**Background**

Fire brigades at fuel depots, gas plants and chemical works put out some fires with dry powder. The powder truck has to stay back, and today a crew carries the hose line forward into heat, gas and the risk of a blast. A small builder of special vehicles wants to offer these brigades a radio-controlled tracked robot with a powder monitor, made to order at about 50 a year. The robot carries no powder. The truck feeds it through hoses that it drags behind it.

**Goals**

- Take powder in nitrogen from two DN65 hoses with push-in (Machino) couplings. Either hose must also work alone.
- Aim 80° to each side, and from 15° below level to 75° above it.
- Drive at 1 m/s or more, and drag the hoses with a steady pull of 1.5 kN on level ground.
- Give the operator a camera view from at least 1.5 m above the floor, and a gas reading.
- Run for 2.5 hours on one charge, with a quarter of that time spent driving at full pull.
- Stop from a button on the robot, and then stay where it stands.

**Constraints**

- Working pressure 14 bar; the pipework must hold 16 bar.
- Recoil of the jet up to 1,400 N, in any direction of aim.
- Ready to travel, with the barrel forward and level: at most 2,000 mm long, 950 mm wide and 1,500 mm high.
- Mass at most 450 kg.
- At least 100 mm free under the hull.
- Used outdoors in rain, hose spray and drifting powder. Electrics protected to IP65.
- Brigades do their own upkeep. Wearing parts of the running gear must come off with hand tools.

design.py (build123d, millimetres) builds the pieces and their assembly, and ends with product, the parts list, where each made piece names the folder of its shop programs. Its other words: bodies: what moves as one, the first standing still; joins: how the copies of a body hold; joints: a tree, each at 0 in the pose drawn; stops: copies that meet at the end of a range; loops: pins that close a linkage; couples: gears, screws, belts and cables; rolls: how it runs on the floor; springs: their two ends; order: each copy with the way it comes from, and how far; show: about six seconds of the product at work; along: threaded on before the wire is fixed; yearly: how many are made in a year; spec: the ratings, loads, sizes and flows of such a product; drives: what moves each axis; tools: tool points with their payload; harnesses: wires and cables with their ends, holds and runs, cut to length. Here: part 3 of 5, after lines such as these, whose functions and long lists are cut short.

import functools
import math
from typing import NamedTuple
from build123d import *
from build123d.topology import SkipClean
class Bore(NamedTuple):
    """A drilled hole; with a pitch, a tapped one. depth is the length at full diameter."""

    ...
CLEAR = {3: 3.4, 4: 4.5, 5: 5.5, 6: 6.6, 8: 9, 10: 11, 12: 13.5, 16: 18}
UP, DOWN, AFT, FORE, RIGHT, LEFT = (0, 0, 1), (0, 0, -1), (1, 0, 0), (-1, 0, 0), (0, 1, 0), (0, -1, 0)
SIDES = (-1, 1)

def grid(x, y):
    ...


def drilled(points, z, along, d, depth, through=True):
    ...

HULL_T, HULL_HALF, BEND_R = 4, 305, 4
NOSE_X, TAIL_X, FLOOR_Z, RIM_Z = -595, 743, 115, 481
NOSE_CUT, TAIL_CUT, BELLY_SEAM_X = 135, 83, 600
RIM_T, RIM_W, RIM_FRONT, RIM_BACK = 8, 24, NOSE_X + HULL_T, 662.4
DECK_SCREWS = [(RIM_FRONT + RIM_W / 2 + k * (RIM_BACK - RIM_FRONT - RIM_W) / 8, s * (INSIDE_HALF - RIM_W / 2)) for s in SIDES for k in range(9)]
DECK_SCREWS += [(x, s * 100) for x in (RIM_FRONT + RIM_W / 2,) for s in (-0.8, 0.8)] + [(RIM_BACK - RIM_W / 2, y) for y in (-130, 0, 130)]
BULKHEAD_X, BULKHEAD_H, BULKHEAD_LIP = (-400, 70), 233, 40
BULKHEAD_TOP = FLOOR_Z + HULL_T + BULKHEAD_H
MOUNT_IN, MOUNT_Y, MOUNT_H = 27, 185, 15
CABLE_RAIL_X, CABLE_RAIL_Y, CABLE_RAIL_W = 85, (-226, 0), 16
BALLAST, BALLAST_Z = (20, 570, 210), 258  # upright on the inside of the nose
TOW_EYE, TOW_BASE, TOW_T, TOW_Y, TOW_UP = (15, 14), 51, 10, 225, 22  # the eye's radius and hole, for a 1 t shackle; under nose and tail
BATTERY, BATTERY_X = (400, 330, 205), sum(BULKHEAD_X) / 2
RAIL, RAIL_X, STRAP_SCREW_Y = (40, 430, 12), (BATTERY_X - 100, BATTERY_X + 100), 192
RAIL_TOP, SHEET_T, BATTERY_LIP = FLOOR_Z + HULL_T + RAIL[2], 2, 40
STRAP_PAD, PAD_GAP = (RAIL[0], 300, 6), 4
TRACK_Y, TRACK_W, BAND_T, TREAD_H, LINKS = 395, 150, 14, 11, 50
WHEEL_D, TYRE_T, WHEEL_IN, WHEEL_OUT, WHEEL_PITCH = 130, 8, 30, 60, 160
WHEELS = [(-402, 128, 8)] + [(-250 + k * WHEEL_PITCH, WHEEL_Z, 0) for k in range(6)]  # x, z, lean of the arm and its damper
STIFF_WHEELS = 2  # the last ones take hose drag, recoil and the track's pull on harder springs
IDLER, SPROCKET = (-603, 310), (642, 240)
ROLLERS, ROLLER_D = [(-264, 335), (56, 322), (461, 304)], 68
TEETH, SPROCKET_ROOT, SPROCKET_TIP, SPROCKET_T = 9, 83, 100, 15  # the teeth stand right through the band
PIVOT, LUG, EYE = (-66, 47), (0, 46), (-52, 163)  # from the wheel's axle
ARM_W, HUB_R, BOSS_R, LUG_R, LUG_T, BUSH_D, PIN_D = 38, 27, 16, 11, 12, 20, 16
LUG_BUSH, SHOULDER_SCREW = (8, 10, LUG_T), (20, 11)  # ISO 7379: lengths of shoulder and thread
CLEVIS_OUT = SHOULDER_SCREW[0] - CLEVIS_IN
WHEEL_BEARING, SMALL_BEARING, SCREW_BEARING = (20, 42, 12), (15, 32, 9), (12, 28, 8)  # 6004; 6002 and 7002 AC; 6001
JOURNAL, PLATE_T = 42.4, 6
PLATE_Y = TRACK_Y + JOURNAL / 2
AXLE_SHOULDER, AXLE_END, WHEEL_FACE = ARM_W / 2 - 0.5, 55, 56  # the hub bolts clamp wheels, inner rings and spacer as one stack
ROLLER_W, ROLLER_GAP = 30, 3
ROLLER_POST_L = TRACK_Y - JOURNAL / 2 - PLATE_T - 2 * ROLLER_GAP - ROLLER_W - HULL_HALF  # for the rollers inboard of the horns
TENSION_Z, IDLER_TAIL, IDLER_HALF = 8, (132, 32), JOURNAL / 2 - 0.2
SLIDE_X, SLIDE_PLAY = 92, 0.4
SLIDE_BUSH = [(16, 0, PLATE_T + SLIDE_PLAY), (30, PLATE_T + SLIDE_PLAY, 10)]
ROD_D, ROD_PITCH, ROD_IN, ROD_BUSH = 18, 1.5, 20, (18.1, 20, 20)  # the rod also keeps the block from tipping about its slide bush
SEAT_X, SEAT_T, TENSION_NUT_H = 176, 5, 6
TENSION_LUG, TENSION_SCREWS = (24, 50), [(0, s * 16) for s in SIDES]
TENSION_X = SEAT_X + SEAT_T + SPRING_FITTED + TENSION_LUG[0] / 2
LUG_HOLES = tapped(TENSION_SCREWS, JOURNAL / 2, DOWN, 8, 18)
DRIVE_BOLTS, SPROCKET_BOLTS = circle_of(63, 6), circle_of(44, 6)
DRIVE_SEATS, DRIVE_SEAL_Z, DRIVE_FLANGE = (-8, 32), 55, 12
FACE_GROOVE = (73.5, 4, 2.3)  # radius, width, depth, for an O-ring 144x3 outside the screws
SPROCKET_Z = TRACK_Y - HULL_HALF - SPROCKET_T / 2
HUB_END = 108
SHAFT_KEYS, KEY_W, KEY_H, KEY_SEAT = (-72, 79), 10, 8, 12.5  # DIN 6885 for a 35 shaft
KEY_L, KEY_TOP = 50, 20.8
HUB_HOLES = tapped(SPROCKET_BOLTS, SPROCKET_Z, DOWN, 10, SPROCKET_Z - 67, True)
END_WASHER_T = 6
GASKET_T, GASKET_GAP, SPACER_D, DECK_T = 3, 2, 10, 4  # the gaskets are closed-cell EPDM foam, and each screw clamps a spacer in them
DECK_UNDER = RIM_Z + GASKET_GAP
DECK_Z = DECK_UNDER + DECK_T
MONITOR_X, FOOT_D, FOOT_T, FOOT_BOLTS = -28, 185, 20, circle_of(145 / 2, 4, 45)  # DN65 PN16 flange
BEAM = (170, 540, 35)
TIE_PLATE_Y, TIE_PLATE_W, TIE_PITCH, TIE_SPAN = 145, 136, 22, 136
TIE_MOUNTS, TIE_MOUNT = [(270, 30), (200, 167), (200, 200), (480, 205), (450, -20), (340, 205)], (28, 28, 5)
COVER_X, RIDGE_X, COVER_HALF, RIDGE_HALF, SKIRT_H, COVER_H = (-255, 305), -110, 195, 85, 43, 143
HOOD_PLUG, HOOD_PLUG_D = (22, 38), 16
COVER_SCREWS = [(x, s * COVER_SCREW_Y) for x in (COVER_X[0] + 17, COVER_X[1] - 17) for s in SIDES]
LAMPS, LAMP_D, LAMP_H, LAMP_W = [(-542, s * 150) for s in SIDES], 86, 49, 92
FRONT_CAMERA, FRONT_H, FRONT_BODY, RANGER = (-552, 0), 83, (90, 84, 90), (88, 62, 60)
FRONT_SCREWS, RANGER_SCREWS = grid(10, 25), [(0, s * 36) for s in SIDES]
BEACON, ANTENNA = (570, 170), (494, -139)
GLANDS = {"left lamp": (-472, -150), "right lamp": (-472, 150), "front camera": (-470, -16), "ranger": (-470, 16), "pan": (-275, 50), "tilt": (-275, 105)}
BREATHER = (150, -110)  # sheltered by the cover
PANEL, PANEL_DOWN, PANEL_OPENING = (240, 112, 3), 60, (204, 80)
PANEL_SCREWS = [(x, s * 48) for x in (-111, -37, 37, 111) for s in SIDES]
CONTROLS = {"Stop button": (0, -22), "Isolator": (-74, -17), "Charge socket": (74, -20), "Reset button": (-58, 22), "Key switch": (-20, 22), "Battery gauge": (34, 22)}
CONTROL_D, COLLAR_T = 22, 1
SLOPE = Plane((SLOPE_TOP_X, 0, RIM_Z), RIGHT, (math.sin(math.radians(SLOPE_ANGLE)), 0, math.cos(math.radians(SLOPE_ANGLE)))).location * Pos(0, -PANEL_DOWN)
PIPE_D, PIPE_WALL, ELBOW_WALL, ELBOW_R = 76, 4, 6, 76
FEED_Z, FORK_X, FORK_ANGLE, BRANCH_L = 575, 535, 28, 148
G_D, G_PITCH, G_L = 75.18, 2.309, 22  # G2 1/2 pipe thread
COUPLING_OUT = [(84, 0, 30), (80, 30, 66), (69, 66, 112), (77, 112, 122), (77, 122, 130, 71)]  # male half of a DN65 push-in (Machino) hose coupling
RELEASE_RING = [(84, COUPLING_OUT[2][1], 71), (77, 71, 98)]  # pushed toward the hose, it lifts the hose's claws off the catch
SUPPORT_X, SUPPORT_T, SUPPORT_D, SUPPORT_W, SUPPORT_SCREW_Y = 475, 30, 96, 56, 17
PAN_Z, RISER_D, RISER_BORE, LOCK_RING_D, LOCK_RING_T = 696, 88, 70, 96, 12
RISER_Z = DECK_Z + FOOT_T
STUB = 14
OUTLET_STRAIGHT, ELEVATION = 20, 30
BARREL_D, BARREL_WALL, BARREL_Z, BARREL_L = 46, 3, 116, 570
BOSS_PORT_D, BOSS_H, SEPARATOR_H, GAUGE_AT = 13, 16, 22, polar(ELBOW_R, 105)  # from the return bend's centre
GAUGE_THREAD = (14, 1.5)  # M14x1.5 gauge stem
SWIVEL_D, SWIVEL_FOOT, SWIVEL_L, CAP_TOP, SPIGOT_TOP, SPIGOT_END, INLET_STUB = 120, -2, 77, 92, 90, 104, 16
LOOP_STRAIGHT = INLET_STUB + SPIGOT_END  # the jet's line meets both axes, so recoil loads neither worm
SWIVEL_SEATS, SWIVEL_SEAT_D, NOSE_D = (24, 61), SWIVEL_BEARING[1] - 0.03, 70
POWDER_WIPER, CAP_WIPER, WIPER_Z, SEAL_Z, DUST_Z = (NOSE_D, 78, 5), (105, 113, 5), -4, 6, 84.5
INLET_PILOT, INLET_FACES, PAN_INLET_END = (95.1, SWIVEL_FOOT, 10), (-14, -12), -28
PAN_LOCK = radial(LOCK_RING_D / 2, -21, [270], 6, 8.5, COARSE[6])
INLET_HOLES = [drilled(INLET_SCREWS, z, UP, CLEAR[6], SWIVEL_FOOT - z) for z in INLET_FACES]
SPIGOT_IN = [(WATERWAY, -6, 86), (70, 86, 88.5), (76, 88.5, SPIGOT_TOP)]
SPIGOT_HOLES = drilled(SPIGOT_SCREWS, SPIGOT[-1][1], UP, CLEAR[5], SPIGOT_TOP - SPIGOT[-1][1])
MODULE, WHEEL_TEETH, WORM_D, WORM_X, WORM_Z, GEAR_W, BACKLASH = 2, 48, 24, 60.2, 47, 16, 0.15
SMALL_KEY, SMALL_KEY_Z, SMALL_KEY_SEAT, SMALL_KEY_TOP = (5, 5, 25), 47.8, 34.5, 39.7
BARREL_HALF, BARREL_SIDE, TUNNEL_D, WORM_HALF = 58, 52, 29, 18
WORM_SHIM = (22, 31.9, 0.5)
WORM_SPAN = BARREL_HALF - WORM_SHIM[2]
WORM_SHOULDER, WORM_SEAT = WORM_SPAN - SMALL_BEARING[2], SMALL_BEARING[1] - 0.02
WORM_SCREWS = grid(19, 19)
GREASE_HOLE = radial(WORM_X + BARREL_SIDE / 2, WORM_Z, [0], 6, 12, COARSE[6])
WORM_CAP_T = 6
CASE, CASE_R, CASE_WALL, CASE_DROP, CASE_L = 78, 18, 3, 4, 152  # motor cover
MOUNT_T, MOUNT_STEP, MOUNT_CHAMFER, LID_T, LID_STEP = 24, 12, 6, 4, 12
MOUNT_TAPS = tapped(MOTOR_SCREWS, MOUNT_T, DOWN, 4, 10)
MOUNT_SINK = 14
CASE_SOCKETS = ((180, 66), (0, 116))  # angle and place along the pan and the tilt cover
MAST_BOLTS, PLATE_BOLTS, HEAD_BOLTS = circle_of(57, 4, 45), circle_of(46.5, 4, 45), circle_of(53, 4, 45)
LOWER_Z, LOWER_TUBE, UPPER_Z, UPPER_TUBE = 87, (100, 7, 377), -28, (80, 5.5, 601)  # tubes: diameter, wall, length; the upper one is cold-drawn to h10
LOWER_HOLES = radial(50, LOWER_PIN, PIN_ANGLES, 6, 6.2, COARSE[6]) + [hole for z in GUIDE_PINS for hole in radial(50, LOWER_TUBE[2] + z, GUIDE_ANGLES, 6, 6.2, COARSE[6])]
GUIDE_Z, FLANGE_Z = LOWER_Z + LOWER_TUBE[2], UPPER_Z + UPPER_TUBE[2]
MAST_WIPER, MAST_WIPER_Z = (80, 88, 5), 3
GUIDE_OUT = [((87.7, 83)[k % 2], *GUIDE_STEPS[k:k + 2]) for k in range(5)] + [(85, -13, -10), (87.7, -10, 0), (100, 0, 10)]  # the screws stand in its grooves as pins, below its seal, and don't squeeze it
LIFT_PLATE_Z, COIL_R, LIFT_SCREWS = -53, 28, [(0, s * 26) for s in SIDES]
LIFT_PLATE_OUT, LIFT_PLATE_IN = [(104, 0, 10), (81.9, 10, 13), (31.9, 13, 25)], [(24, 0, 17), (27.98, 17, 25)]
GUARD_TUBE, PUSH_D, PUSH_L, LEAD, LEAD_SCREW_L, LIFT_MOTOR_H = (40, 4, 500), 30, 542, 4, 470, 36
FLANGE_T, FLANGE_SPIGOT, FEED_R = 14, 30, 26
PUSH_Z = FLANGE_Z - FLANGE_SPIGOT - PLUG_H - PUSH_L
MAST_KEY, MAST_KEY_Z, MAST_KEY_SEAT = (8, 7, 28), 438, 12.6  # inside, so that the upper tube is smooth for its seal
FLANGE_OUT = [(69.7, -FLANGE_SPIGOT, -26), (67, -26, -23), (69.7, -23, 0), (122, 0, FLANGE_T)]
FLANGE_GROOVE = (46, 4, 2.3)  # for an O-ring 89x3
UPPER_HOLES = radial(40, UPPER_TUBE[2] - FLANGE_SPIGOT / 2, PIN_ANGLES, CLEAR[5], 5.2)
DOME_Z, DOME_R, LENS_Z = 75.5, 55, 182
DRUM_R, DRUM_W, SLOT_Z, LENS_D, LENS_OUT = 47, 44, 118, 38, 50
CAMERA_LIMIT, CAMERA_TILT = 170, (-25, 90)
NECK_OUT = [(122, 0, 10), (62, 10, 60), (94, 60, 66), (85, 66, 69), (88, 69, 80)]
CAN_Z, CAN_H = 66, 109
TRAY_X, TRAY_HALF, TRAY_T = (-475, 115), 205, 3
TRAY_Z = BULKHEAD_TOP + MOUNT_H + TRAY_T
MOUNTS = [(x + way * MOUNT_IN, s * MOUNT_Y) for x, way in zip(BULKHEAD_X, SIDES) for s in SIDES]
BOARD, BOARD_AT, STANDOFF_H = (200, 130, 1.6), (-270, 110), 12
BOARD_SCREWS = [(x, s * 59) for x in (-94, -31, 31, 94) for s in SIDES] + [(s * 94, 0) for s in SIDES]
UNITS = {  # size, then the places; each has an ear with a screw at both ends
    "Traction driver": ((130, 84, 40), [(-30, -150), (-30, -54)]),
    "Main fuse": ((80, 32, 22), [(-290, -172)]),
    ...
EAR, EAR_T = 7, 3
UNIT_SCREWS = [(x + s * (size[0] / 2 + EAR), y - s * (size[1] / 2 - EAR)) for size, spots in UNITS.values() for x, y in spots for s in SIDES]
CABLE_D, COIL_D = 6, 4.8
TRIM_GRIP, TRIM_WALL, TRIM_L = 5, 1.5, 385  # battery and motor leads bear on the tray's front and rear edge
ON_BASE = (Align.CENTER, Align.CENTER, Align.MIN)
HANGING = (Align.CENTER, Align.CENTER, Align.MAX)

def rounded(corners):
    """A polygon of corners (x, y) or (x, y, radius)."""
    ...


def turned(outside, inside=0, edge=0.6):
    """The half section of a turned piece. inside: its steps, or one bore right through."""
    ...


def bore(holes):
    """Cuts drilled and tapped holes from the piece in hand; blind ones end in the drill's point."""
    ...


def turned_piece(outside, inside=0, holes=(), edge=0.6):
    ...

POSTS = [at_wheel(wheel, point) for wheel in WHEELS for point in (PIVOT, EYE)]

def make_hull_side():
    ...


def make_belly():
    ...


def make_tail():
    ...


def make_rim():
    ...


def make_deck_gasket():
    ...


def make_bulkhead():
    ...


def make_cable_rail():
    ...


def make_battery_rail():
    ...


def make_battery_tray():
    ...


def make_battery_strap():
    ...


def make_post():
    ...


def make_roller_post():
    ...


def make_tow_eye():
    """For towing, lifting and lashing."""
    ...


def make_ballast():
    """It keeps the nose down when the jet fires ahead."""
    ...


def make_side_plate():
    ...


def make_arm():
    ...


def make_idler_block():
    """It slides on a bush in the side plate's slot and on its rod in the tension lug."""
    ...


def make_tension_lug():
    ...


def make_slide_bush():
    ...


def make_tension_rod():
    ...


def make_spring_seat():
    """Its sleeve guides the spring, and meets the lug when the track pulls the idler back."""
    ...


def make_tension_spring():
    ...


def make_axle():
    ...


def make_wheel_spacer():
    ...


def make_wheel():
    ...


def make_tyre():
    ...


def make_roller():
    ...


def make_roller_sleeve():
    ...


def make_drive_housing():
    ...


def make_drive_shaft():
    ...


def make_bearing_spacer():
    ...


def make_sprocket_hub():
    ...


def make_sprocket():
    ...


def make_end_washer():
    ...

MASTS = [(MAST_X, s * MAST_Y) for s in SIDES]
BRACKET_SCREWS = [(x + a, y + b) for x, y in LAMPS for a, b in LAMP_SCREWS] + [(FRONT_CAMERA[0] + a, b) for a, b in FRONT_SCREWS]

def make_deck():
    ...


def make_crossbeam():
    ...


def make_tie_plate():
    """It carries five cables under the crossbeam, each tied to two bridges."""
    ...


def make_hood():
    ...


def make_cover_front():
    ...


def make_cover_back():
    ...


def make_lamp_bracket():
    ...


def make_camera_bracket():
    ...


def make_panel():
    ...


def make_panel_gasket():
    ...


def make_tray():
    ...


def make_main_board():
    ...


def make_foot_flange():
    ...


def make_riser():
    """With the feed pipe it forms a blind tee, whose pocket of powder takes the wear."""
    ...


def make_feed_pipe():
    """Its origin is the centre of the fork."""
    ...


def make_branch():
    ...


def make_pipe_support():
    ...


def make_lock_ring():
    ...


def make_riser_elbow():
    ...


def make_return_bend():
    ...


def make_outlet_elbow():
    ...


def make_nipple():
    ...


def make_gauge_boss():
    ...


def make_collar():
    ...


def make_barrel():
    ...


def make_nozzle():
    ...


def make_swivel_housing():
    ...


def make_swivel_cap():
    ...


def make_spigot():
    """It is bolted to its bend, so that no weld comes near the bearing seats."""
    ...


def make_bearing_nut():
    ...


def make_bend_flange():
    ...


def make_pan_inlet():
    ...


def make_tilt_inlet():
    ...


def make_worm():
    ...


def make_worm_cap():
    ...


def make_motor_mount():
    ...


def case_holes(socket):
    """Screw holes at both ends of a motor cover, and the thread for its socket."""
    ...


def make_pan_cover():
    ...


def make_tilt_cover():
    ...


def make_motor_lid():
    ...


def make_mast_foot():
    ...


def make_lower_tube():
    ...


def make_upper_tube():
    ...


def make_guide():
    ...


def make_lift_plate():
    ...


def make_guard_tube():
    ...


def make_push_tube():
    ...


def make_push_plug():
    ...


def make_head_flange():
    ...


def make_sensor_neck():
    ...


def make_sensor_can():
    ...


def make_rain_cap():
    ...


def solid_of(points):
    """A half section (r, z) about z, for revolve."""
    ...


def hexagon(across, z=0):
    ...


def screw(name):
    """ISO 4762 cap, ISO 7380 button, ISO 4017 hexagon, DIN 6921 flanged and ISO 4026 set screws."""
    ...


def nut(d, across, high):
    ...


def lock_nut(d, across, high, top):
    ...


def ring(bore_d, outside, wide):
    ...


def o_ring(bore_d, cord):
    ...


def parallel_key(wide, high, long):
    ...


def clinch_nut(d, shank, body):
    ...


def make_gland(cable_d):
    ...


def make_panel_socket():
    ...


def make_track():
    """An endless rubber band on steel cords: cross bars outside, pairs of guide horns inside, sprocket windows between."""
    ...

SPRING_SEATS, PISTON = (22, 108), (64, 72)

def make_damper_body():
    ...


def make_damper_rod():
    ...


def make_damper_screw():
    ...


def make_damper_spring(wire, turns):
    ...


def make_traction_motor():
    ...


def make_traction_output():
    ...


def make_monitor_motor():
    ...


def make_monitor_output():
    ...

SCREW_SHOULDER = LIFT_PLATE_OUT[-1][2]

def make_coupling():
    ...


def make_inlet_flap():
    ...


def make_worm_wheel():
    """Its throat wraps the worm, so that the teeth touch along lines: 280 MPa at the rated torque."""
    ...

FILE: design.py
def make_grease_nipple():
    with BuildPart() as nipple:
        revolve(turned([(6, -5.5, 3), (4.5, 3, 6), (4.5, 6, 7.5, 6.5), (6.5, 7.5, 10, 4)], edge=0), Axis.Z)
        extrude(hexagon(7), 3)
    return nipple.part


def make_breather():
    with BuildPart() as vent:
        revolve(turned([(12, -8, 3), (15.5, 3, 9)]), Axis.Z)
        extrude(hexagon(16), 3)
    return vent.part


def trunnions(half):
    return [Bore((0, s * half, 0), (0, -s, 0), 6, 12, 0, True) for s in SIDES]


LAMP_BACK = 40


def make_lamp():
    r = LAMP_D / 2
    with BuildPart() as lamp:
        revolve(rounded([(-26, 0), (-26, r - 5), (-32, r - 5), (-32, r), (-18, r), (-18, r - 2), (LAMP_BACK, r - 2, 32), (LAMP_BACK, 0)]), Axis.X)
        Cylinder(7, LAMP_W, rotation=(90, 0, 0))
        bore(trunnions(LAMP_W / 2))
    return lamp.part

def make_front_camera():
    long, wide, high = FRONT_BODY
    with BuildPart() as camera:
        Box(long - 8, wide, high)
        chamfer(camera.edges().filter_by(Axis.X).group_by(Axis.Z)[0], 14)
        Cylinder(36, long + 8, rotation=(0, 90, 0))
        with Locations((-long / 2 - 4, 0, 0)):
            Cylinder(26, 8, rotation=(0, 90, 0), mode=Mode.SUBTRACT)
        bore(trunnions(wide / 2) + drilled(RANGER_SCREWS, high / 2, DOWN, 4, 9))
    return camera.part


RANGER_AHEAD = 14


def make_ranger():
    with BuildPart() as ranger:
        with Locations((-RANGER_AHEAD, 0)):
            Box(*RANGER, align=ON_BASE)
        fillet(ranger.edges().filter_by(Axis.X).group_by(Axis.Z)[-1], 8)
        with BuildSketch(Plane.YZ.offset(RANGER[0] / 2 - RANGER_AHEAD)):  # the back cover's seam and screws
            with Locations((0, RANGER[2] / 2)):
                RectangleRounded(RANGER[1] - 6, RANGER[2] - 6, 6)
                RectangleRounded(RANGER[1] - 8, RANGER[2] - 8, 5, mode=Mode.SUBTRACT)
                with Locations(grid(23, 22)):
                    Circle(2)
        extrude(amount=-1, mode=Mode.SUBTRACT)
        Box(24, FRONT_BODY[1], EAR_T, align=ON_BASE)
        bore(drilled(RANGER_SCREWS, 0, UP, CLEAR[4], EAR_T) + [Bore((-RANGER_AHEAD - RANGER[0] / 2, s * 15, 32), AFT, 22, 4, 0, True) for s in SIDES])
    return ranger.part


CONTROL_BACK = 32


def control(*front):
    """A device on an M22x1 stem, with the steps that stand above the panel."""
    return turned_piece([(CONTROL_D, -CONTROL_BACK, 0), *front], edge=0)


def make_key_switch():
    with BuildPart() as switch:
        revolve(turned([(CONTROL_D, -CONTROL_BACK, 0), (29, 0, 6), (24, 6, 14)], edge=0), Axis.Z)
        extrude(Plane.YZ * rounded([(5, 14), (10, 20), (10, 32, 5), (-10, 32, 5), (-10, 20), (-5, 14)]), 1.5, both=True)
    return switch.part


ISOLATOR_BACK = 34


def make_isolator():
    with BuildPart() as isolator:
        revolve(turned([(42, -ISOLATOR_BACK, 0), (CONTROL_D, 0, 9), (8, 9, 22)], edge=0), Axis.Z)
        with Locations([(0, s * 11, -ISOLATOR_BACK) for s in SIDES]):
            Cylinder(3, 12, align=HANGING)
        with Locations((5, 0, 12)):  # the spindle's flat
            Box(4, 8, 10, align=ON_BASE, mode=Mode.SUBTRACT)
    return isolator.part


def make_isolator_knob():
    with BuildPart() as knob:
        Cylinder(20, 9, align=ON_BASE)
        with BuildSketch():
            SlotOverall(46, 13)
        extrude(amount=22)
        Cylinder(7.97 / 2, 15, align=ON_BASE, mode=Mode.SUBTRACT)
        with Locations((4, 0, 3)):
            Box(2, 8, 12, align=ON_BASE)
    return knob.part


def make_tie_mount():
    with BuildPart() as mount:
        Box(*TIE_MOUNT[:2], 1.5, align=ON_BASE)
        Box(12, 12, TIE_MOUNT[2], align=ON_BASE)
        with Locations((0, 0, 1.5)):
            Box(5.5, 12, 2, align=ON_BASE, mode=Mode.SUBTRACT)
    return mount.part


def make_rubber_mount():
    return turned_piece([(4, -10, 0), (15, 0, MOUNT_H)], holes=drilled([(0, 0)], MOUNT_H, DOWN, 4, 6.5), edge=0)


def make_edge_trim():
    with BuildPart() as trim:
        with BuildSketch(Plane.XZ):
            half = TRAY_T / 2 + TRIM_WALL
            add(rounded([(-TRIM_GRIP, -half), (TRIM_WALL, -half, 2), (TRIM_WALL, half, 2), (-TRIM_GRIP, half)]))
            Rectangle(TRIM_GRIP, TRAY_T, align=(Align.MAX, Align.CENTER), mode=Mode.SUBTRACT)
        extrude(amount=TRIM_L / 2, both=True)
    return trim.part


# Terminals of the units on the tray: kind, place on the case, and the way that stud or socket points
TERMINALS = {
    "Traction driver": {"B+": ("ring M6", (-50, -14, 40), UP), "B-": ("ring M6", (-50, 18, 40), UP), "motor": ("Powerpole 3", (65, -14, 24), AFT), "sense": ("Micro-Fit 2x4", (65, 24, 24), AFT), "bus in": ("JST XH 4", (20, 18, 40), UP), "bus out": ("JST XH 4", (20, -18, 40), UP)},
    "Main fuse": {"in": ("ring M6", (-25, 0, 22), UP), "out": ("ring M6", (25, 0, 22), UP)},
    "Contactor": {"A1": ("ring M6", (-12, -16, 40), UP), "A2": ("ring M6", (14, 4, 40), UP), "coil": ("JST VH 2", (-14, 18, 40), UP)},
    "Distribution block": {"N1": ("ring M6", (-12, -14, 24), UP), "P": ("ring M6", (14, -14, 24), UP), "N2": ("ring M6", (42, -14, 24), UP), "N3": ("ring M6", (42, 16, 24), UP), "aux": ("JST VH 2", (-42, 14, 24), UP)},
    "Converter": {"in": ("JST VH 2", (20, 10, 28), UP), "out": ("Mega-Fit 2x1", (-20, 10, 28), UP)},
    "Control radio": {"data": ("JST XH 4", (-45, -8, 14), FORE), "aerial": ("SMA", (45, 8, 14), AFT)},
    "Video transmitter": {"data": ("JST XH 6", (-45, -8, 14), FORE), "aerial": ("SMA", (45, 8, 14), AFT)},
    "Battery": {"power": ("SB175", (-BATTERY[0] / 2, -132, 115), FORE), "charge": ("XT60", (165, -BATTERY[1] / 2, 165), LEFT)},
}
SOCKETS, SOCKET_RISE = {"Powerpole 3": (26, 10), "Micro-Fit 2x4": (16, 9), "JST XH 4": (14, 7), "JST XH 6": (19, 7), "JST VH 2": (10, 10), "Mega-Fit 2x1": (14, 14), "SB175": (58, 29), "SMA": (8, 8), "XT60": (18, 10)}, 5


def socket_row(way):
    return RIGHT if way in (AFT, FORE) else AFT


def terminals(name):
    for kind, at, way in TERMINALS[name].values():
        place = Plane(at, socket_row(way), way)
        if kind in SOCKETS:
            wide, high = SOCKETS[kind]
            add(place * Pos(-wide / 2, -high / 2) * Solid.make_box(wide, high, SOCKET_RISE))
        else:
            add(place * Solid.revolve(turned([(13, 0, SOCKET_RISE), (6, SOCKET_RISE, 17)], edge=0), 360, Axis.Z))


def tray_unit(name):
    long, wide, high = UNITS[name][0]
    ears = [(s * (long / 2 + EAR), -s * (wide / 2 - EAR)) for s in SIDES]
    with BuildPart() as unit:
        Box(long, wide, high, align=ON_BASE)
        chamfer(unit.edges().filter_by(Axis.X).group_by(Axis.Z)[-1], 2)
        if name.startswith(("Traction", "Converter", "Video")):  # cooling ribs
            with Locations([(0, s * wide / 2, z) for s in SIDES for z in range(7, high - 4, 5)]):
                Box(long, 8, 2.5, mode=Mode.SUBTRACT)
        with BuildSketch():
            RectangleRounded(long + 4 * EAR, wide, 3)
            with Locations(ears):
                Circle(CLEAR[4] / 2, mode=Mode.SUBTRACT)
        extrude(amount=EAR_T)
        terminals(name)
    return unit.part


def make_battery():
    with BuildPart() as battery:
        Box(*BATTERY, align=ON_BASE)
        chamfer(battery.edges(), 3)
        terminals("Battery")
    return battery.part


DIAL, DIAL_R, DIAL_Z = Plane((0, 0, 48), RIGHT, AFT), 29, 10


def make_gauge():
    with BuildPart() as gauge:
        revolve(turned([(GAUGE_THREAD[0], -9, 0), (14, 0, 20)], edge=0), Axis.Z)
        extrude(hexagon(19), 10)
        add(DIAL * Solid.revolve(solid_of([(0, -14), (32, -14, 4), (32, 8), (34, 8), (34, 15), (DIAL_R, 15), (DIAL_R, DIAL_Z), (0, DIAL_Z)]), 360, Axis.Z))
        with BuildSketch(DIAL.offset(DIAL_Z)):  # a tick for each bar
            with PolarLocations(DIAL_R - 5, 26, -45, 270, endpoint=True):
                Rectangle(4, 0.6)
            with PolarLocations(DIAL_R - 7, 6, -45, 270, endpoint=True):
                Rectangle(8, 1.2)
        extrude(amount=-0.3, mode=Mode.SUBTRACT)
        with BuildSketch(DIAL.offset(DIAL_Z)):  # the pointer, at rest
            Circle(3.5)
            add(rounded([(-8, -1.5), (17, -0.4), (17, 0.4), (-8, 1.5)]), rotation=225)
        extrude(amount=1.5)
    return gauge.part


def make_gauge_isolator():
    return turned_piece([(GAUGE_THREAD[0], -9, 0), (30, 0, 10), (22, 10, SEPARATOR_H)], holes=drilled([(0, 0)], SEPARATOR_H, DOWN, GAUGE_THREAD[0], 10), edge=0)


# ======================================================================== where the copies stand
FLIP = Rot(180, 0, 0)


def frame(origin, x_dir, z_dir):
    return Plane(origin, x_dir, z_dir).location


def lift(z):
    return Pos(0, 0, z)


def upright(x, y, z):
    """For a piece that is drawn as seen from the robot's left."""
    return frame((x, y, z), AFT, LEFT)


def outboard(side, spot, y):
    return frame((spot[0], side * y, spot[1]), AFT, (0, side, 0))


def on(frames, *local):
    return [f * place for f in frames for place in local]


def spots(points, z=0, turn=Location()):
    return [Pos(x, y, z) * turn for x, y in points]


def heads(holes, proud=0):
    """Screws in these holes, their heads so far above the mouths."""
    return [Plane(h.at, z_dir=-Vector(h.along)).location * lift(proud) for h in holes]


STATIONS = [upright(x, s * TRACK_Y, z) * Rot(0, 0, lean) for s in SIDES for x, z, lean in WHEELS]
IDLERS = [upright(IDLER[0], s * TRACK_Y, IDLER[1]) for s in SIDES]
HUBS = STATIONS + IDLERS
HUB_SIDE = [s for s in SIDES for _ in WHEELS] + list(SIDES)
HUB_FACES = [hub * face for hub, s in zip(HUBS, HUB_SIDE) for face in (Location(), FLIP)[::s]]  # inboard, then outboard
DAMPERS = on(STATIONS, frame(LUG, UP, Vector(EYE) - Vector(LUG)))
STIFF = [k >= len(WHEELS) - STIFF_WHEELS for _ in SIDES for k in range(len(WHEELS))]
FRONT_DAMPERS, REAR_DAMPERS = ([damper for damper, stiff in zip(DAMPERS, STIFF) if stiff == kind] for kind in (False, True))
TENSIONERS = [outboard(s, (IDLER[0] + TENSION_X, IDLER[1] + TENSION_Z), TRACK_Y) for s in SIDES]
TENSION_LINES = on(IDLERS, frame((0, TENSION_Z, 0), UP, AFT))
SLIDES = [outboard(s, (IDLER[0] + SLIDE_X, IDLER[1] + TENSION_Z), TRACK_Y + IDLER_HALF) for s in SIDES]
ROLLER_SEATS = [outboard(s, p, y) for s in SIDES for y in (PLATE_Y + PLATE_T, HULL_HALF + ROLLER_POST_L) for p in ROLLERS]
DRIVES = [outboard(s, SPROCKET, HULL_HALF) for s in SIDES]
PANEL_FACE = SLOPE * lift(GASKET_GAP + PANEL[2])

TILT_X, TILT_Z, LOOP_Y = MONITOR_X - 2 * ELBOW_R, PAN_Z + SPIGOT_END + ELBOW_R, ELBOW_R + LOOP_STRAIGHT
AIM = Vector(FORE).rotate(Axis.Y, ELEVATION)
SWIVELS = [frame((MONITOR_X, 0, PAN_Z), FORE, UP), frame((TILT_X, LOOP_Y - INLET_STUB, TILT_Z), DOWN, LEFT)]
HANDS = (1, -1)  # the end of the worm's barrel that takes the motor
WORMS = [swivel * frame((WORM_X, 0, WORM_Z), FORE, (0, hand, 0)) for swivel, hand in zip(SWIVELS, HANDS)]
MOTOR_MOUNTS = [swivel * frame((WORM_X, hand * BARREL_HALF, WORM_Z), (-hand, 0, 0), (0, hand, 0)) for swivel, hand in zip(SWIVELS, HANDS)]
MOTOR_COVERS = on(MOTOR_MOUNTS, Pos(0, -CASE_DROP, MOUNT_T - MOUNT_STEP))
LOOP = frame((MONITOR_X, LOOP_Y, TILT_Z), FORE, RIGHT)
OUTLET = frame((TILT_X, LOOP_Y - LOOP_STRAIGHT, TILT_Z), AIM, LEFT)
MUZZLE = OUTLET * frame((ELBOW_R + OUTLET_STRAIGHT + STUB, 0, ELBOW_R), UP, AFT)
GAUGE = Pos(MONITOR_X - ELBOW_R, LOOP_Y, TILT_Z + PIPE_D / 2) * Pos(GAUGE_AT)
GAUGE_SEAT = GAUGE * lift(BOSS_H + SEPARATOR_H) * Rot(0, 0, -40)
BRANCHES = [Pos(FORK_X, 0, FEED_Z) * Rot(0, 0, s * FORK_ANGLE) * frame((0, 0, 0), (0, s, 0), AFT) for s in SIDES]
COUPLINGS = on(BRANCHES, lift(BRANCH_L - G_L + 1))

MAST_FEET = spots(MASTS, DECK_UNDER)
LIFTS = on(MAST_FEET, lift(LIFT_PLATE_Z))
FLANGES = on(MAST_FEET, lift(FLANGE_Z))
CAMERA_HEAD, SENSOR_HEAD = on(FLANGES, lift(FLANGE_T))
DOME = CAMERA_HEAD * Rot(0, 0, 180 - CAMERA_LIMIT)
DRUM = DOME * upright(0, 0, LENS_Z)
FRONT = Pos(*FRONT_CAMERA, DECK_Z + FRONT_H)
LAMP_SEATS = spots(LAMPS, DECK_Z + LAMP_H)
BOARD_SEAT = Pos(*BOARD_AT, TRAY_Z - TRAY_T + STANDOFF_H)
BULKHEADS = [Pos(x, 0, FLOOR_Z + HULL_T) * Rot(0, 0, turn) for x, turn in zip(BULKHEAD_X, (180, 0))]

PLACES = {
    "Belly": [Location()],
    "Tail": [Location()],
    "Hull side": [upright(0, s * (HULL_HALF - HULL_T / 2), 0) for s in SIDES],
    "Rim": [lift(RIM_Z - RIM_T)],
    "Bulkhead": BULKHEADS,
    "Cable rail": [Pos(CABLE_RAIL_X, y, BULKHEAD_TOP + HULL_T / 2) for y in CABLE_RAIL_Y],
    "Battery rail": [Pos(x, 0, FLOOR_Z + HULL_T) for x in RAIL_X],
    "Battery tray": [Pos(BATTERY_X, 0, RAIL_TOP)],
    "Battery": [Pos(BATTERY_X, 0, RAIL_TOP + SHEET_T)],
    "Battery strap": [Pos(x, 0, RAIL_TOP) for x in RAIL_X],
    "Strap pad": [Pos(x, 0, RAIL_TOP + SHEET_T + BATTERY[2] + PAD_GAP / 2) for x in RAIL_X],
    "Strap screw": [Pos(x, s * STRAP_SCREW_Y, RAIL_TOP + SHEET_T) for x in RAIL_X for s in SIDES],
    "Post": [outboard(s, p, HULL_HALF) for s in SIDES for p in POSTS],
    "Roller post": [outboard(s, p, HULL_HALF) for s in SIDES for p in ROLLERS],
    "Tow eye": [upright(x, s * TOW_Y, FLOOR_Z + TOW_UP) * Rot(0, 0, turn) for x, turn in ((NOSE_X + NOSE_CUT - TOW_UP, 135), (TAIL_X - TAIL_CUT + TOW_UP, -135)) for s in SIDES],
    "Ballast": [Pos(NOSE_X + HULL_T, 0, BALLAST_Z)],
    "Post bolt": [outboard(s, p, PLATE_Y + PLATE_T) for s in SIDES for p in POSTS],
    "Side plate": [upright(0, s * (PLATE_Y + PLATE_T / 2), 0) for s in SIDES],
    "Arm": STATIONS,
    "Pivot bush": on(STATIONS, Pos(PIVOT), Pos(PIVOT) * FLIP),
    "Lug bush": on(STATIONS, Pos(*LUG, -LUG_T / 2)),
    **dict.fromkeys(("Damper body", "Damper rod"), FRONT_DAMPERS),
    "Damper spring": on(FRONT_DAMPERS, lift(SPRING_SEATS[0])),
    **dict.fromkeys(("Rear damper body", "Rear damper rod"), REAR_DAMPERS),
    "Rear damper spring": on(REAR_DAMPERS, lift(SPRING_SEATS[0])),
    "Damper screw": on(STATIONS, Pos(*LUG, CLEVIS_OUT)),
    "Axle": HUBS,
    "Wheel spacer": HUBS,
    "Wheel": HUB_FACES,
    "Tyre": on(HUB_FACES, lift(WHEEL_IN)),
    "Hub bolt": on(HUB_FACES, lift(WHEEL_FACE)),
    **dict.fromkeys(("Wheel bearing inner", "Wheel bearing outer"), on(HUB_FACES, lift(ARM_W / 2 - WHEEL_BEARING[2]))),
    "Idler block": IDLERS,
    "Slide bush": SLIDES,
    "Idler bolt": on(SLIDES, lift(SLIDE_BUSH[-1][2])),
    "Tension lug": TENSIONERS,
    "Lug bolt": on(TENSIONERS, *heads(LUG_HOLES, PLATE_T)),
    "Rod bush": on(TENSION_LINES, lift(TENSION_X - TENSION_LUG[0] / 2)),
    "Tension rod": on(TENSION_LINES, lift(IDLER_TAIL[0] - ROD_IN)),
    "Tension nut": on(TENSION_LINES, lift(SEAT_X - 2 * TENSION_NUT_H), lift(SEAT_X - TENSION_NUT_H)),
    "Spring seat": on(TENSION_LINES, lift(SEAT_X)),
    "Tension spring": on(TENSION_LINES, lift(SEAT_X + SEAT_T)),
    "Roller sleeve": ROLLER_SEATS,
    "Roller": on(ROLLER_SEATS, lift(ROLLER_GAP)),
    **dict.fromkeys(("Roller bearing inner", "Roller bearing outer"), on(ROLLER_SEATS, lift(ROLLER_GAP), lift(ROLLER_GAP + ROLLER_W - SMALL_BEARING[2]))),
    "Roller bolt": on(ROLLER_SEATS, lift(ROLLER_GAP + ROLLER_W + 0.1)),
    "Roller nut": [outboard(s, p, PLATE_Y) * FLIP for s in SIDES for p in ROLLERS],
    "Track": [upright(0, s * TRACK_Y, 0) for s in SIDES],
    **dict.fromkeys(("Traction motor", "Traction output", "Drive housing", "Drive shaft", "Bearing spacer", "Sprocket hub"), DRIVES),
    **dict.fromkeys(("Drive bearing inner", "Drive bearing outer"), on(DRIVES, *map(lift, DRIVE_SEATS))),
    "Housing O-ring": on(DRIVES, lift(FACE_GROOVE[2] / 2)),
    "Housing screw": on(DRIVES, *spots(DRIVE_BOLTS, DRIVE_FLANGE)),
    "Shaft seal": on(DRIVES, lift(DRIVE_SEAL_Z)),
    "Shaft key": on(DRIVES, *[Pos(KEY_SEAT, 0, z) for z in SHAFT_KEYS]),
    "Sprocket": on(DRIVES, lift(SPROCKET_Z)),
    "Sprocket screw": on(DRIVES, *heads(HUB_HOLES, SPROCKET_T)),
    "End washer": on(DRIVES, lift(HUB_END)),
    "Shaft bolt": on(DRIVES, lift(HUB_END + END_WASHER_T)),
    # electrics
    "Rubber mount": spots(MOUNTS, BULKHEAD_TOP),
    "Tray": [lift(TRAY_Z - TRAY_T)],
    "Edge trim": [Pos(x, 0, TRAY_Z - TRAY_T / 2) * Rot(0, 0, turn) for x, turn in zip(TRAY_X, (180, 0))],
    "Tray screw": spots(MOUNTS, TRAY_Z),
    **{name: spots(points, TRAY_Z) for name, (_, points) in UNITS.items()},
    "Tray nut": spots(UNIT_SCREWS, TRAY_Z - TRAY_T, FLIP),
    "Unit screw": spots(UNIT_SCREWS, TRAY_Z + EAR_T),
    "Standoff": on([BOARD_SEAT], *spots(BOARD_SCREWS, -STANDOFF_H)),
    "Main board": [BOARD_SEAT],
    "Board screw": on([BOARD_SEAT], *spots(BOARD_SCREWS, BOARD[2])),
    "Panel gasket": [SLOPE * lift((GASKET_GAP - GASKET_T) / 2)],
    "Panel spacer": on([SLOPE], *spots(PANEL_SCREWS)),
    "Panel": [SLOPE * lift(GASKET_GAP)],
    "Panel screw": on([PANEL_FACE], *spots(PANEL_SCREWS)),
    **{name: [PANEL_FACE * Pos(*spot, {"Isolator": -PANEL[2], "Stop button": COLLAR_T}.get(name, 0))] for name, spot in CONTROLS.items()},
    "Stop collar": [PANEL_FACE * Pos(CONTROLS["Stop button"])],
    "Isolator knob": [PANEL_FACE * Pos(*CONTROLS["Isolator"], 7)],
    "Panel nut": [PANEL_FACE * (Pos(spot) if name == "Isolator" else Pos(*spot, -PANEL[2]) * FLIP) for name, spot in CONTROLS.items()],
    # deck
    "Deck gasket": [lift(RIM_Z + (GASKET_GAP - GASKET_T) / 2)],
    "Deck spacer": spots(DECK_SCREWS, RIM_Z),
    "Deck": [lift(DECK_UNDER)],
    "Deck screw": spots(DECK_SCREWS, DECK_Z),
    "Crossbeam": [Pos(MONITOR_X, 0, DECK_UNDER)],
    "Tie plate": [Pos(MONITOR_X, TIE_PLATE_Y, DECK_UNDER - BEAM[2] - SHEET_T)],
    **dict.fromkeys(("Hood", "Cover front", "Cover back"), [lift(DECK_Z)]),
    "Cover nut": spots(COVER_SCREWS, DECK_Z + SHEET_T),
    "Hood plug": spots([HOOD_PLUG], DECK_Z + COVER_H),
    "Cover screw": spots(COVER_SCREWS, DECK_UNDER, FLIP),
    "Tie mount": spots(TIE_MOUNTS, DECK_UNDER, FLIP),
    "Deck gland": spots(GLANDS.values(), DECK_Z),
    "Breather": spots([BREATHER], DECK_Z),
    "Lamp bracket": spots(LAMPS, DECK_Z),
    "Lamp": LAMP_SEATS,
    "Lamp lens": on(LAMP_SEATS, frame((-26, 0, 0), UP, FORE)),
    "Camera bracket": spots([FRONT_CAMERA], DECK_Z),
    "Front camera": [FRONT],
    "Bracket screw": spots(BRACKET_SCREWS, DECK_Z + SHEET_T),
    "Trunnion screw": on(LAMP_SEATS, *heads(trunnions(LAMP_W / 2), SHEET_T)) + on([FRONT], *heads(trunnions(FRONT_BODY[1] / 2), SHEET_T)),
    "Obstacle sensor": [FRONT * lift(FRONT_BODY[2] / 2)],
    "Sensor screw": on([FRONT], *spots(RANGER_SCREWS, FRONT_BODY[2] / 2 + EAR_T)),
    "Beacon": spots([BEACON], DECK_Z),
    "Beacon lens": spots([BEACON], DECK_Z),
    "Antenna": spots([ANTENNA], DECK_Z),
    "Deck nut": spots([BEACON, ANTENNA], DECK_UNDER, FLIP),
    # pipework and monitor
    "Foot flange": [Pos(MONITOR_X, 0, DECK_Z)],
    "Foot bolt": on([Pos(MONITOR_X, 0)], *spots(FOOT_BOLTS, RISER_Z)),
    "Foot nut": on([Pos(MONITOR_X, 0)], *spots(FOOT_BOLTS, DECK_UNDER - DECK_T, FLIP)),
    "Riser": [Pos(MONITOR_X, 0, RISER_Z)],
    "Feed pipe": [Pos(FORK_X, 0, FEED_Z)],
    "Branch": BRANCHES,
    **dict.fromkeys(("Coupling", "Release ring", "Inlet flap"), COUPLINGS),
    "Pipe support": [frame((SUPPORT_X, 0, FEED_Z), RIGHT, AFT)],
    "Support screw": spots([(SUPPORT_X, s * SUPPORT_SCREW_Y) for s in SIDES], DECK_UNDER, FLIP),
    "Lock ring": [SWIVELS[0] * lift(PAN_INLET_END - LOCK_RING_T)],
    "Pan inlet": SWIVELS[:1],
    "Tilt inlet": SWIVELS[1:],
    "Inlet screw": [swivel * head for swivel, holes in zip(SWIVELS, INLET_HOLES) for head in heads(holes)],
    **dict.fromkeys(("Swivel housing", "Swivel cap", "Spigot", "Bearing nut", "Worm wheel"), SWIVELS),
    "Bend flange": [SWIVELS[0], SWIVELS[1] * Rot(0, 0, 180)],
    **dict.fromkeys(("Swivel bearing inner", "Swivel bearing outer"), on(SWIVELS, *map(lift, SWIVEL_SEATS))),
    "Spigot screw": on(SWIVELS, *heads(SPIGOT_HOLES)),
    "Spigot O-ring": on(SWIVELS, lift(sum(SPIGOT_IN[-1][1:]) / 2)),
    "Swivel set screw": on(SWIVELS[:1], *heads(PAN_LOCK)),
    "Grease nipple": on(SWIVELS, *heads(GREASE_HOLE)),
    "Wiper": on(SWIVELS, lift(WIPER_Z)),
    "Pressure O-ring": on(SWIVELS, lift(SEAL_Z)),
    "Cap wiper": on(SWIVELS, lift(DUST_Z)),
    "Wheel key": on(SWIVELS, Pos(SMALL_KEY_SEAT, 0, SMALL_KEY_Z)),
    "Worm": WORMS,
    **dict.fromkeys(("Worm bearing inner", "Worm bearing outer"), on(WORMS, lift(-WORM_SPAN), lift(WORM_SHOULDER))),
    "Worm shim": on(WORMS, lift(-BARREL_HALF), lift(WORM_SPAN)),
    "Worm cap": on(WORMS, FLIP * lift(BARREL_HALF)),
    "Worm cap screw": on(on(WORMS, FLIP), *spots(WORM_SCREWS, BARREL_HALF + WORM_CAP_T)),
    "Motor mount": MOTOR_MOUNTS,
    "Mount screw": on(MOTOR_MOUNTS, *spots(WORM_SCREWS, MOUNT_T - MOUNT_SINK)),
    "Monitor motor": on(MOTOR_MOUNTS, lift(MOUNT_T)),
    "Monitor output": on(WORMS, lift(BARREL_HALF + MOUNT_T)),
    "Motor screw": on(MOTOR_MOUNTS, *heads(MOUNT_TAPS, 5)),
    "Pan cover": MOTOR_COVERS[:1],
    "Tilt cover": MOTOR_COVERS[1:],
    "Motor lid": on(MOTOR_COVERS, lift(CASE_L)),
    "Case screw": on(MOTOR_COVERS, *heads(case_holes(CASE_SOCKETS[0])[:-1])),
    "Motor socket": [cover * heads(case_holes(socket))[-1] for cover, socket in zip(MOTOR_COVERS, CASE_SOCKETS)],
    "Riser elbow": [frame((MONITOR_X, 0, PAN_Z + SPIGOT_END), RIGHT, UP)],
    "Return bend": [LOOP],
    "Nipple": [MUZZLE],
    "Gauge boss": [GAUGE],
    "Gauge isolator": [GAUGE * lift(BOSS_H)],
    "Gauge": [GAUGE_SEAT],
    "Gauge glass": [GAUGE_SEAT * DIAL.location * lift(DIAL_Z + 2.5)],
    "Outlet elbow": [OUTLET],
    "Collar": [MUZZLE],
    "Barrel": [MUZZLE * lift(BARREL_Z)],
    "Nozzle": [MUZZLE * lift(BARREL_Z + BARREL_L)],
    # masts
    "Mast foot": MAST_FEET,
    "Mast screw": on(MAST_FEET, *spots(MAST_BOLTS, DECK_T)),
    "Lower tube": on(MAST_FEET, lift(LOWER_Z)),
    "Lower tube screw": on(on(MAST_FEET, lift(LOWER_Z)), *heads(LOWER_HOLES)),
    "Guide": on(MAST_FEET, lift(GUIDE_Z)),
    "Mast wiper": on(MAST_FEET, lift(GUIDE_Z + MAST_WIPER_Z)),
    "Guide O-ring": on(MAST_FEET, lift(GUIDE_Z + sum(GUIDE_OUT[-3][1:]) / 2)),
    "Mast key": on(MAST_FEET, Pos(MAST_KEY_SEAT, 0, MAST_KEY_Z)),
    "Upper tube": on(MAST_FEET, lift(UPPER_Z)),
    "Tube screw": on(on(MAST_FEET, lift(UPPER_Z)), *heads(UPPER_HOLES)),
    **dict.fromkeys(("Lift plate", "Lift motor", "Lift output", "Lead screw"), LIFTS),
    "Plate screw": on(LIFTS, *spots(PLATE_BOLTS, 0, FLIP)),
    "Lift motor screw": on(LIFTS, *spots(LIFT_SCREWS, -5, FLIP)),

    "Lift gland": on(LIFTS, Pos(COIL_R, 0) * FLIP),
    **dict.fromkeys(("Lift bearing inner", "Lift bearing outer"), on(LIFTS, lift(SCREW_SHOULDER - SCREW_BEARING[2]))),
    "Lead screw bolt": on(LIFTS, lift(-LIFT_MOTOR_H) * FLIP),
    "Guard tube": on(LIFTS, lift(LIFT_PLATE_OUT[-1][1])),
    **dict.fromkeys(("Push tube", "Lead nut"), on(MAST_FEET, lift(PUSH_Z))),
    "Push plug": on(MAST_FEET, lift(PUSH_Z + PUSH_L)),
    "Head flange": FLANGES,
    "Flange screw": on(FLANGES, lift(FLANGE_T)),
    "Tube O-ring": on(FLANGES, lift(sum(FLANGE_OUT[1][1:]) / 2)),
    "Head O-ring": on(FLANGES, lift(FLANGE_T - FLANGE_GROOVE[2] / 2)),
    "Head socket": on(FLANGES, Pos(FEED_R, 0, -FLANGE_SPIGOT) * FLIP * Rot(0, 0, 30)),
    "Head screw": on(FLANGES, *spots(HEAD_BOLTS, 0, FLIP)),
    "Camera base": [CAMERA_HEAD],
    "Camera dome": [DOME],
    "Camera drum": [DRUM],
    "Camera glass": [DRUM * frame((LENS_OUT - 2, 0, 0), UP, AFT)],
    "Sensor neck": [SENSOR_HEAD],
    "Gas detector": [SENSOR_HEAD * lift(NECK_OUT[-1][2])],
    "Sensor can": [SENSOR_HEAD * lift(CAN_Z)],
    "Rain cap": [SENSOR_HEAD * lift(CAN_Z + CAN_H)],
}

SCREWS = {
    "Strap screw": "ISO4762 M8x12",
    "Post bolt": "DIN6921 M8x20",
    "Hub bolt": "DIN6921 M10x20",
    "Idler bolt": "DIN6921 M10x30",
    "Lug bolt": "DIN6921 M8x20",
    "Roller bolt": "DIN6921 M8x50",
    "Housing screw": "ISO4762 M10x30",
    "Sprocket screw": "ISO4762 M10x30",
    "Shaft bolt": "ISO4017 M12x30",
    "Tray screw": "ISO7380 M4x8",
    "Unit screw": "ISO7380 M4x10",
    "Board screw": "ISO4762 M3x8",
    "Panel screw": "ISO7380 M4x10",
    "Deck screw": "ISO7380 M6x14",
    "Cover screw": "ISO7380 M5x10",
    "Bracket screw": "ISO7380 M4x8",
    "Trunnion screw": "ISO7380 M6x12",
    "Sensor screw": "ISO7380 M4x10",
    "Foot bolt": "ISO4017 M16x50",
    "Support screw": "ISO4762 M8x20",
    "Swivel set screw": "ISO4026 M6x8",
    "Inlet screw": "ISO4762 M6x25",
    "Spigot screw": "ISO4762 M5x16",
    "Worm cap screw": "ISO7380 M5x16",
    "Mount screw": "ISO4762 M5x20",
    "Motor screw": "ISO4762 M4x12",
    "Case screw": "ISO7380 M4x10",
    "Mast screw": "ISO7380 M6x14",
    "Lower tube screw": "ISO7380 M6x8",
    "Tube screw": "ISO7380 M5x14",
    "Plate screw": "ISO4762 M5x20",
    "Lift motor screw": "ISO4762 M4x12",
    "Lead screw bolt": "DIN6921 M6x12",
    "Flange screw": "ISO4762 M8x60",
    "Head screw": "ISO4762 M5x22",
}


def copies(name, piece=None):
    piece = screw(SCREWS[name]) if piece is None else piece
    return [place * piece for place in PLACES[name]]


if __name__ == "__main__":
    assembly = Compound(children=[
        *copies("Belly", make_belly()),  # Belly
        *copies("Tail", make_tail()),  # Tail
        *copies("Hull side", make_hull_side()),  # Hull side
        *copies("Rim", make_rim()),  # Rim
        *copies("Bulkhead", make_bulkhead()),  # Bulkhead
        *copies("Cable rail", make_cable_rail()),  # Cable rail
        *copies("Battery rail", make_battery_rail()),  # Battery rail
        *copies("Battery tray", make_battery_tray()),  # Battery tray
        *copies("Battery strap", make_battery_strap()),  # Battery strap
        *copies("Post", make_post()),  # Post
        *copies("Roller post", make_roller_post()),  # Roller post
        *copies("Tow eye", make_tow_eye()),  # Tow eye
        *copies("Ballast", make_ballast()),  # Ballast
        *copies("Side plate", make_side_plate()),  # Side plate
        *copies("Arm", make_arm()),  # Arm
        *copies("Axle", make_axle()),  # Axle
        *copies("Wheel spacer", make_wheel_spacer()),  # Wheel spacer
        *copies("Wheel", make_wheel()),  # Wheel
        *copies("Tyre", make_tyre()),  # Tyre
        *copies("Idler block", make_idler_block()),  # Idler block
        *copies("Tension lug", make_tension_lug()),  # Tension lug
        *copies("Slide bush", make_slide_bush()),  # Slide bush
        *copies("Tension rod", make_tension_rod()),  # Tension rod
        *copies("Spring seat", make_spring_seat()),  # Spring seat
        *copies("Tension spring", make_tension_spring()),  # Tension spring
        *copies("Roller sleeve", make_roller_sleeve()),  # Roller sleeve
        *copies("Roller", make_roller()),  # Roller
        *copies("Drive housing", make_drive_housing()),  # Drive housing
        *copies("Drive shaft", make_drive_shaft()),  # Drive shaft
        *copies("Bearing spacer", make_bearing_spacer()),  # Bearing spacer
        *copies("Sprocket hub", make_sprocket_hub()),  # Sprocket hub
        *copies("Sprocket", make_sprocket()),  # Sprocket
        *copies("End washer", make_end_washer()),  # End washer
        *copies("Tray", make_tray()),  # Tray
        *copies("Main board", make_main_board()),  # Main board
        *copies("Panel gasket", make_panel_gasket()),  # Panel gasket
        *copies("Panel", make_panel()),  # Panel
        *copies("Deck gasket", make_deck_gasket()),  # Deck gasket
        *copies("Deck", make_deck()),  # Deck
        *copies("Crossbeam", make_crossbeam()),  # Crossbeam
        *copies("Tie plate", make_tie_plate()),  # Tie plate
        *copies("Hood", make_hood()),  # Hood
        *copies("Cover front", make_cover_front()),  # Cover front
        *copies("Cover back", make_cover_back()),  # Cover back
        *copies("Lamp bracket", make_lamp_bracket()),  # Lamp bracket
        *copies("Camera bracket", make_camera_bracket()),  # Camera bracket
        *copies("Foot flange", make_foot_flange()),  # Foot flange
        *copies("Riser", make_riser()),  # Riser
        *copies("Feed pipe", make_feed_pipe()),  # Feed pipe
        *copies("Branch", make_branch()),  # Branch
        *copies("Pipe support", make_pipe_support()),  # Pipe support
        *copies("Lock ring", make_lock_ring()),  # Lock ring
        *copies("Swivel housing", make_swivel_housing()),  # Swivel housing
        *copies("Swivel cap", make_swivel_cap()),  # Swivel cap
        *copies("Spigot", make_spigot()),  # Spigot
        *copies("Bearing nut", make_bearing_nut()),  # Bearing nut
        *copies("Bend flange", make_bend_flange()),  # Bend flange
        *copies("Pan inlet", make_pan_inlet()),  # Pan inlet
        *copies("Tilt inlet", make_tilt_inlet()),  # Tilt inlet
        *copies("Worm", make_worm()),  # Worm
        *copies("Worm cap", make_worm_cap()),  # Worm cap
        *copies("Motor mount", make_motor_mount()),  # Motor mount
        *copies("Pan cover", make_pan_cover()),  # Pan cover
        *copies("Tilt cover", make_tilt_cover()),  # Tilt cover
        *copies("Motor lid", make_motor_lid()),  # Motor lid
        *copies("Riser elbow", make_riser_elbow()),  # Riser elbow
        *copies("Return bend", make_return_bend()),  # Return bend
        *copies("Nipple", make_nipple()),  # Nipple
        *copies("Gauge boss", make_gauge_boss()),  # Gauge boss
        *copies("Outlet elbow", make_outlet_elbow()),  # Outlet elbow
        *copies("Collar", make_collar()),  # Collar
        *copies("Barrel", make_barrel()),  # Barrel
        *copies("Nozzle", make_nozzle()),  # Nozzle
        *copies("Mast foot", make_mast_foot()),  # Mast foot
        *copies("Lower tube", make_lower_tube()),  # Lower tube
        *copies("Guide", make_guide()),  # Guide
        *copies("Upper tube", make_upper_tube()),  # Upper tube
        *copies("Lift plate", make_lift_plate()),  # Lift plate
        *copies("Guard tube", make_guard_tube()),  # Guard tube
        *copies("Push tube", make_push_tube()),  # Push tube
        *copies("Push plug", make_push_plug()),  # Push plug
        *copies("Head flange", make_head_flange()),  # Head flange
        *copies("Sensor neck", make_sensor_neck()),  # Sensor neck
        *copies("Sensor can", make_sensor_can()),  # Sensor can
        *copies("Rain cap", make_rain_cap()),  # Rain cap
        *copies("Battery", make_battery()),  # Battery
        *copies("Pivot bush", turned_piece([(BUSH_D, 4, ARM_W / 2), (26, ARM_W / 2, ARM_W / 2 + 2)], PIN_D, edge=0)),  # Pivot bush
        *copies("Damper body", make_damper_body()),  # Damper body
        *copies("Damper rod", make_damper_rod()),  # Damper rod
        *copies("Damper spring", make_damper_spring(5, 8)),  # Damper spring
        *copies("Rear damper body", make_damper_body()),  # Rear damper body
        *copies("Rear damper rod", make_damper_rod()),  # Rear damper rod
        *copies("Rear damper spring", make_damper_spring(6.3, 7)),  # Rear damper spring
        *copies("Damper screw", make_damper_screw()),  # Damper screw
        *copies("Lug bush", ring(*LUG_BUSH)),  # Lug bush
        *copies("Rod bush", ring(*ROD_BUSH)),  # Rod bush
        *copies("Tension nut", nut(ROD_D, 24, TENSION_NUT_H)),  # Tension nut
        *copies("Roller nut", lock_nut(8, 13, 6.8, 9.2)),  # Roller nut
        *copies("Strap pad", Box(*STRAP_PAD)),  # Strap pad
        *copies("Panel spacer", ring(4.3, SPACER_D, GASKET_GAP)),  # Panel spacer
        *copies("Deck spacer", ring(6.4, SPACER_D, GASKET_GAP)),  # Deck spacer
        *copies("Track", make_track()),  # Track
        *copies("Traction motor", make_traction_motor()),  # Traction motor
        *copies("Traction output", make_traction_output()),  # Traction output
        *copies("Housing O-ring", o_ring(144, 3)),  # Housing O-ring
        *copies("Shaft seal", ring(55, 80, 8)),  # Shaft seal
        *copies("Shaft key", parallel_key(KEY_W, KEY_H, KEY_L)),  # Shaft key
        *copies("Rubber mount", make_rubber_mount()),  # Rubber mount
        *copies("Edge trim", make_edge_trim()),  # Edge trim
        *copies("Tie mount", make_tie_mount()),  # Tie mount
        *copies("Tray nut", clinch_nut(4, 5.4, 7.9)),  # Tray nut
        *copies("Standoff", ring(3, 4.2, STANDOFF_H)),  # Standoff
        *copies("Stop button", control((30, 0, 12), (20, 12, 24), (28, 24, 30, 42), (42, 30, 38), (42, 38, 42, 28))),  # Stop button
        *copies("Stop collar", ring(CONTROL_D + 0.3, 56, COLLAR_T)),  # Stop collar
        *copies("Isolator", make_isolator()),  # Isolator
        *copies("Isolator knob", make_isolator_knob()),  # Isolator knob
        *copies("Charge socket", control((34, 0, 4), (30, 4, 16))),  # Charge socket
        *copies("Reset button", control((28, 0, 6), (19, 6, 9))),  # Reset button
        *copies("Key switch", make_key_switch()),  # Key switch
        *copies("Battery gauge", control((40, 0, 6), (40, 6, 8, 35))),  # Battery gauge
        *copies("Panel nut", nut(CONTROL_D, 26, 4)),  # Panel nut
        *copies("Cover nut", clinch_nut(5, 6.4, 8.7)),  # Cover nut
        *copies("Hood plug", turned_piece([(15, -5, -SHEET_T, 17.5), (HOOD_PLUG_D, -SHEET_T, 0), (24, 0, 2), (24, 2, 5, 16)], edge=0)),  # Hood plug
        *copies("Deck gland", make_gland(CABLE_D)),  # Deck gland
        *copies("Breather", make_breather()),  # Breather
        *copies("Lamp", make_lamp()),  # Lamp
        *copies("Lamp lens", ring(0, LAMP_D - 10, 4)),  # Lamp lens
        *copies("Front camera", make_front_camera()),  # Front camera
        *copies("Obstacle sensor", make_ranger()),  # Obstacle sensor
        *copies("Beacon", control((92, 0, 26))),  # Beacon
        *copies("Beacon lens", turned_piece([(88, 26, 112, 85), (85, 112, 120, 70)], edge=0)),  # Beacon lens
        *copies("Antenna", control((30, 0, 10), (24, 10, 62), (24, 62, 70, 13), (13, 70, 150, 9))),  # Antenna
        *copies("Deck nut", nut(CONTROL_D, 26, 4)),  # Deck nut
        *copies("Foot nut", lock_nut(16, 24, 14.8, 19.6)),  # Foot nut
        *copies("Coupling", make_coupling()),  # Coupling
        *copies("Release ring", turned_piece(RELEASE_RING, COUPLING_OUT[2][0] + 0.3)),  # Release ring
        *copies("Inlet flap", make_inlet_flap()),  # Inlet flap
        *copies("Pressure O-ring", o_ring(69, 3)),  # Pressure O-ring
        *copies("Spigot O-ring", o_ring(71, 2)),  # Spigot O-ring
        *copies("Wiper", ring(*POWDER_WIPER)),  # Wiper
        *copies("Cap wiper", ring(*CAP_WIPER)),  # Cap wiper
        *copies("Worm wheel", make_worm_wheel()),  # Worm wheel
        *copies("Worm shim", ring(*WORM_SHIM)),  # Worm shim
        *copies("Grease nipple", make_grease_nipple()),  # Grease nipple
        *copies("Wheel key", parallel_key(*SMALL_KEY)),  # Wheel key
        *copies("Monitor motor", make_monitor_motor()),  # Monitor motor
        *copies("Monitor output", make_monitor_output()),  # Monitor output
        *copies("Motor socket", make_panel_socket()),  # Motor socket
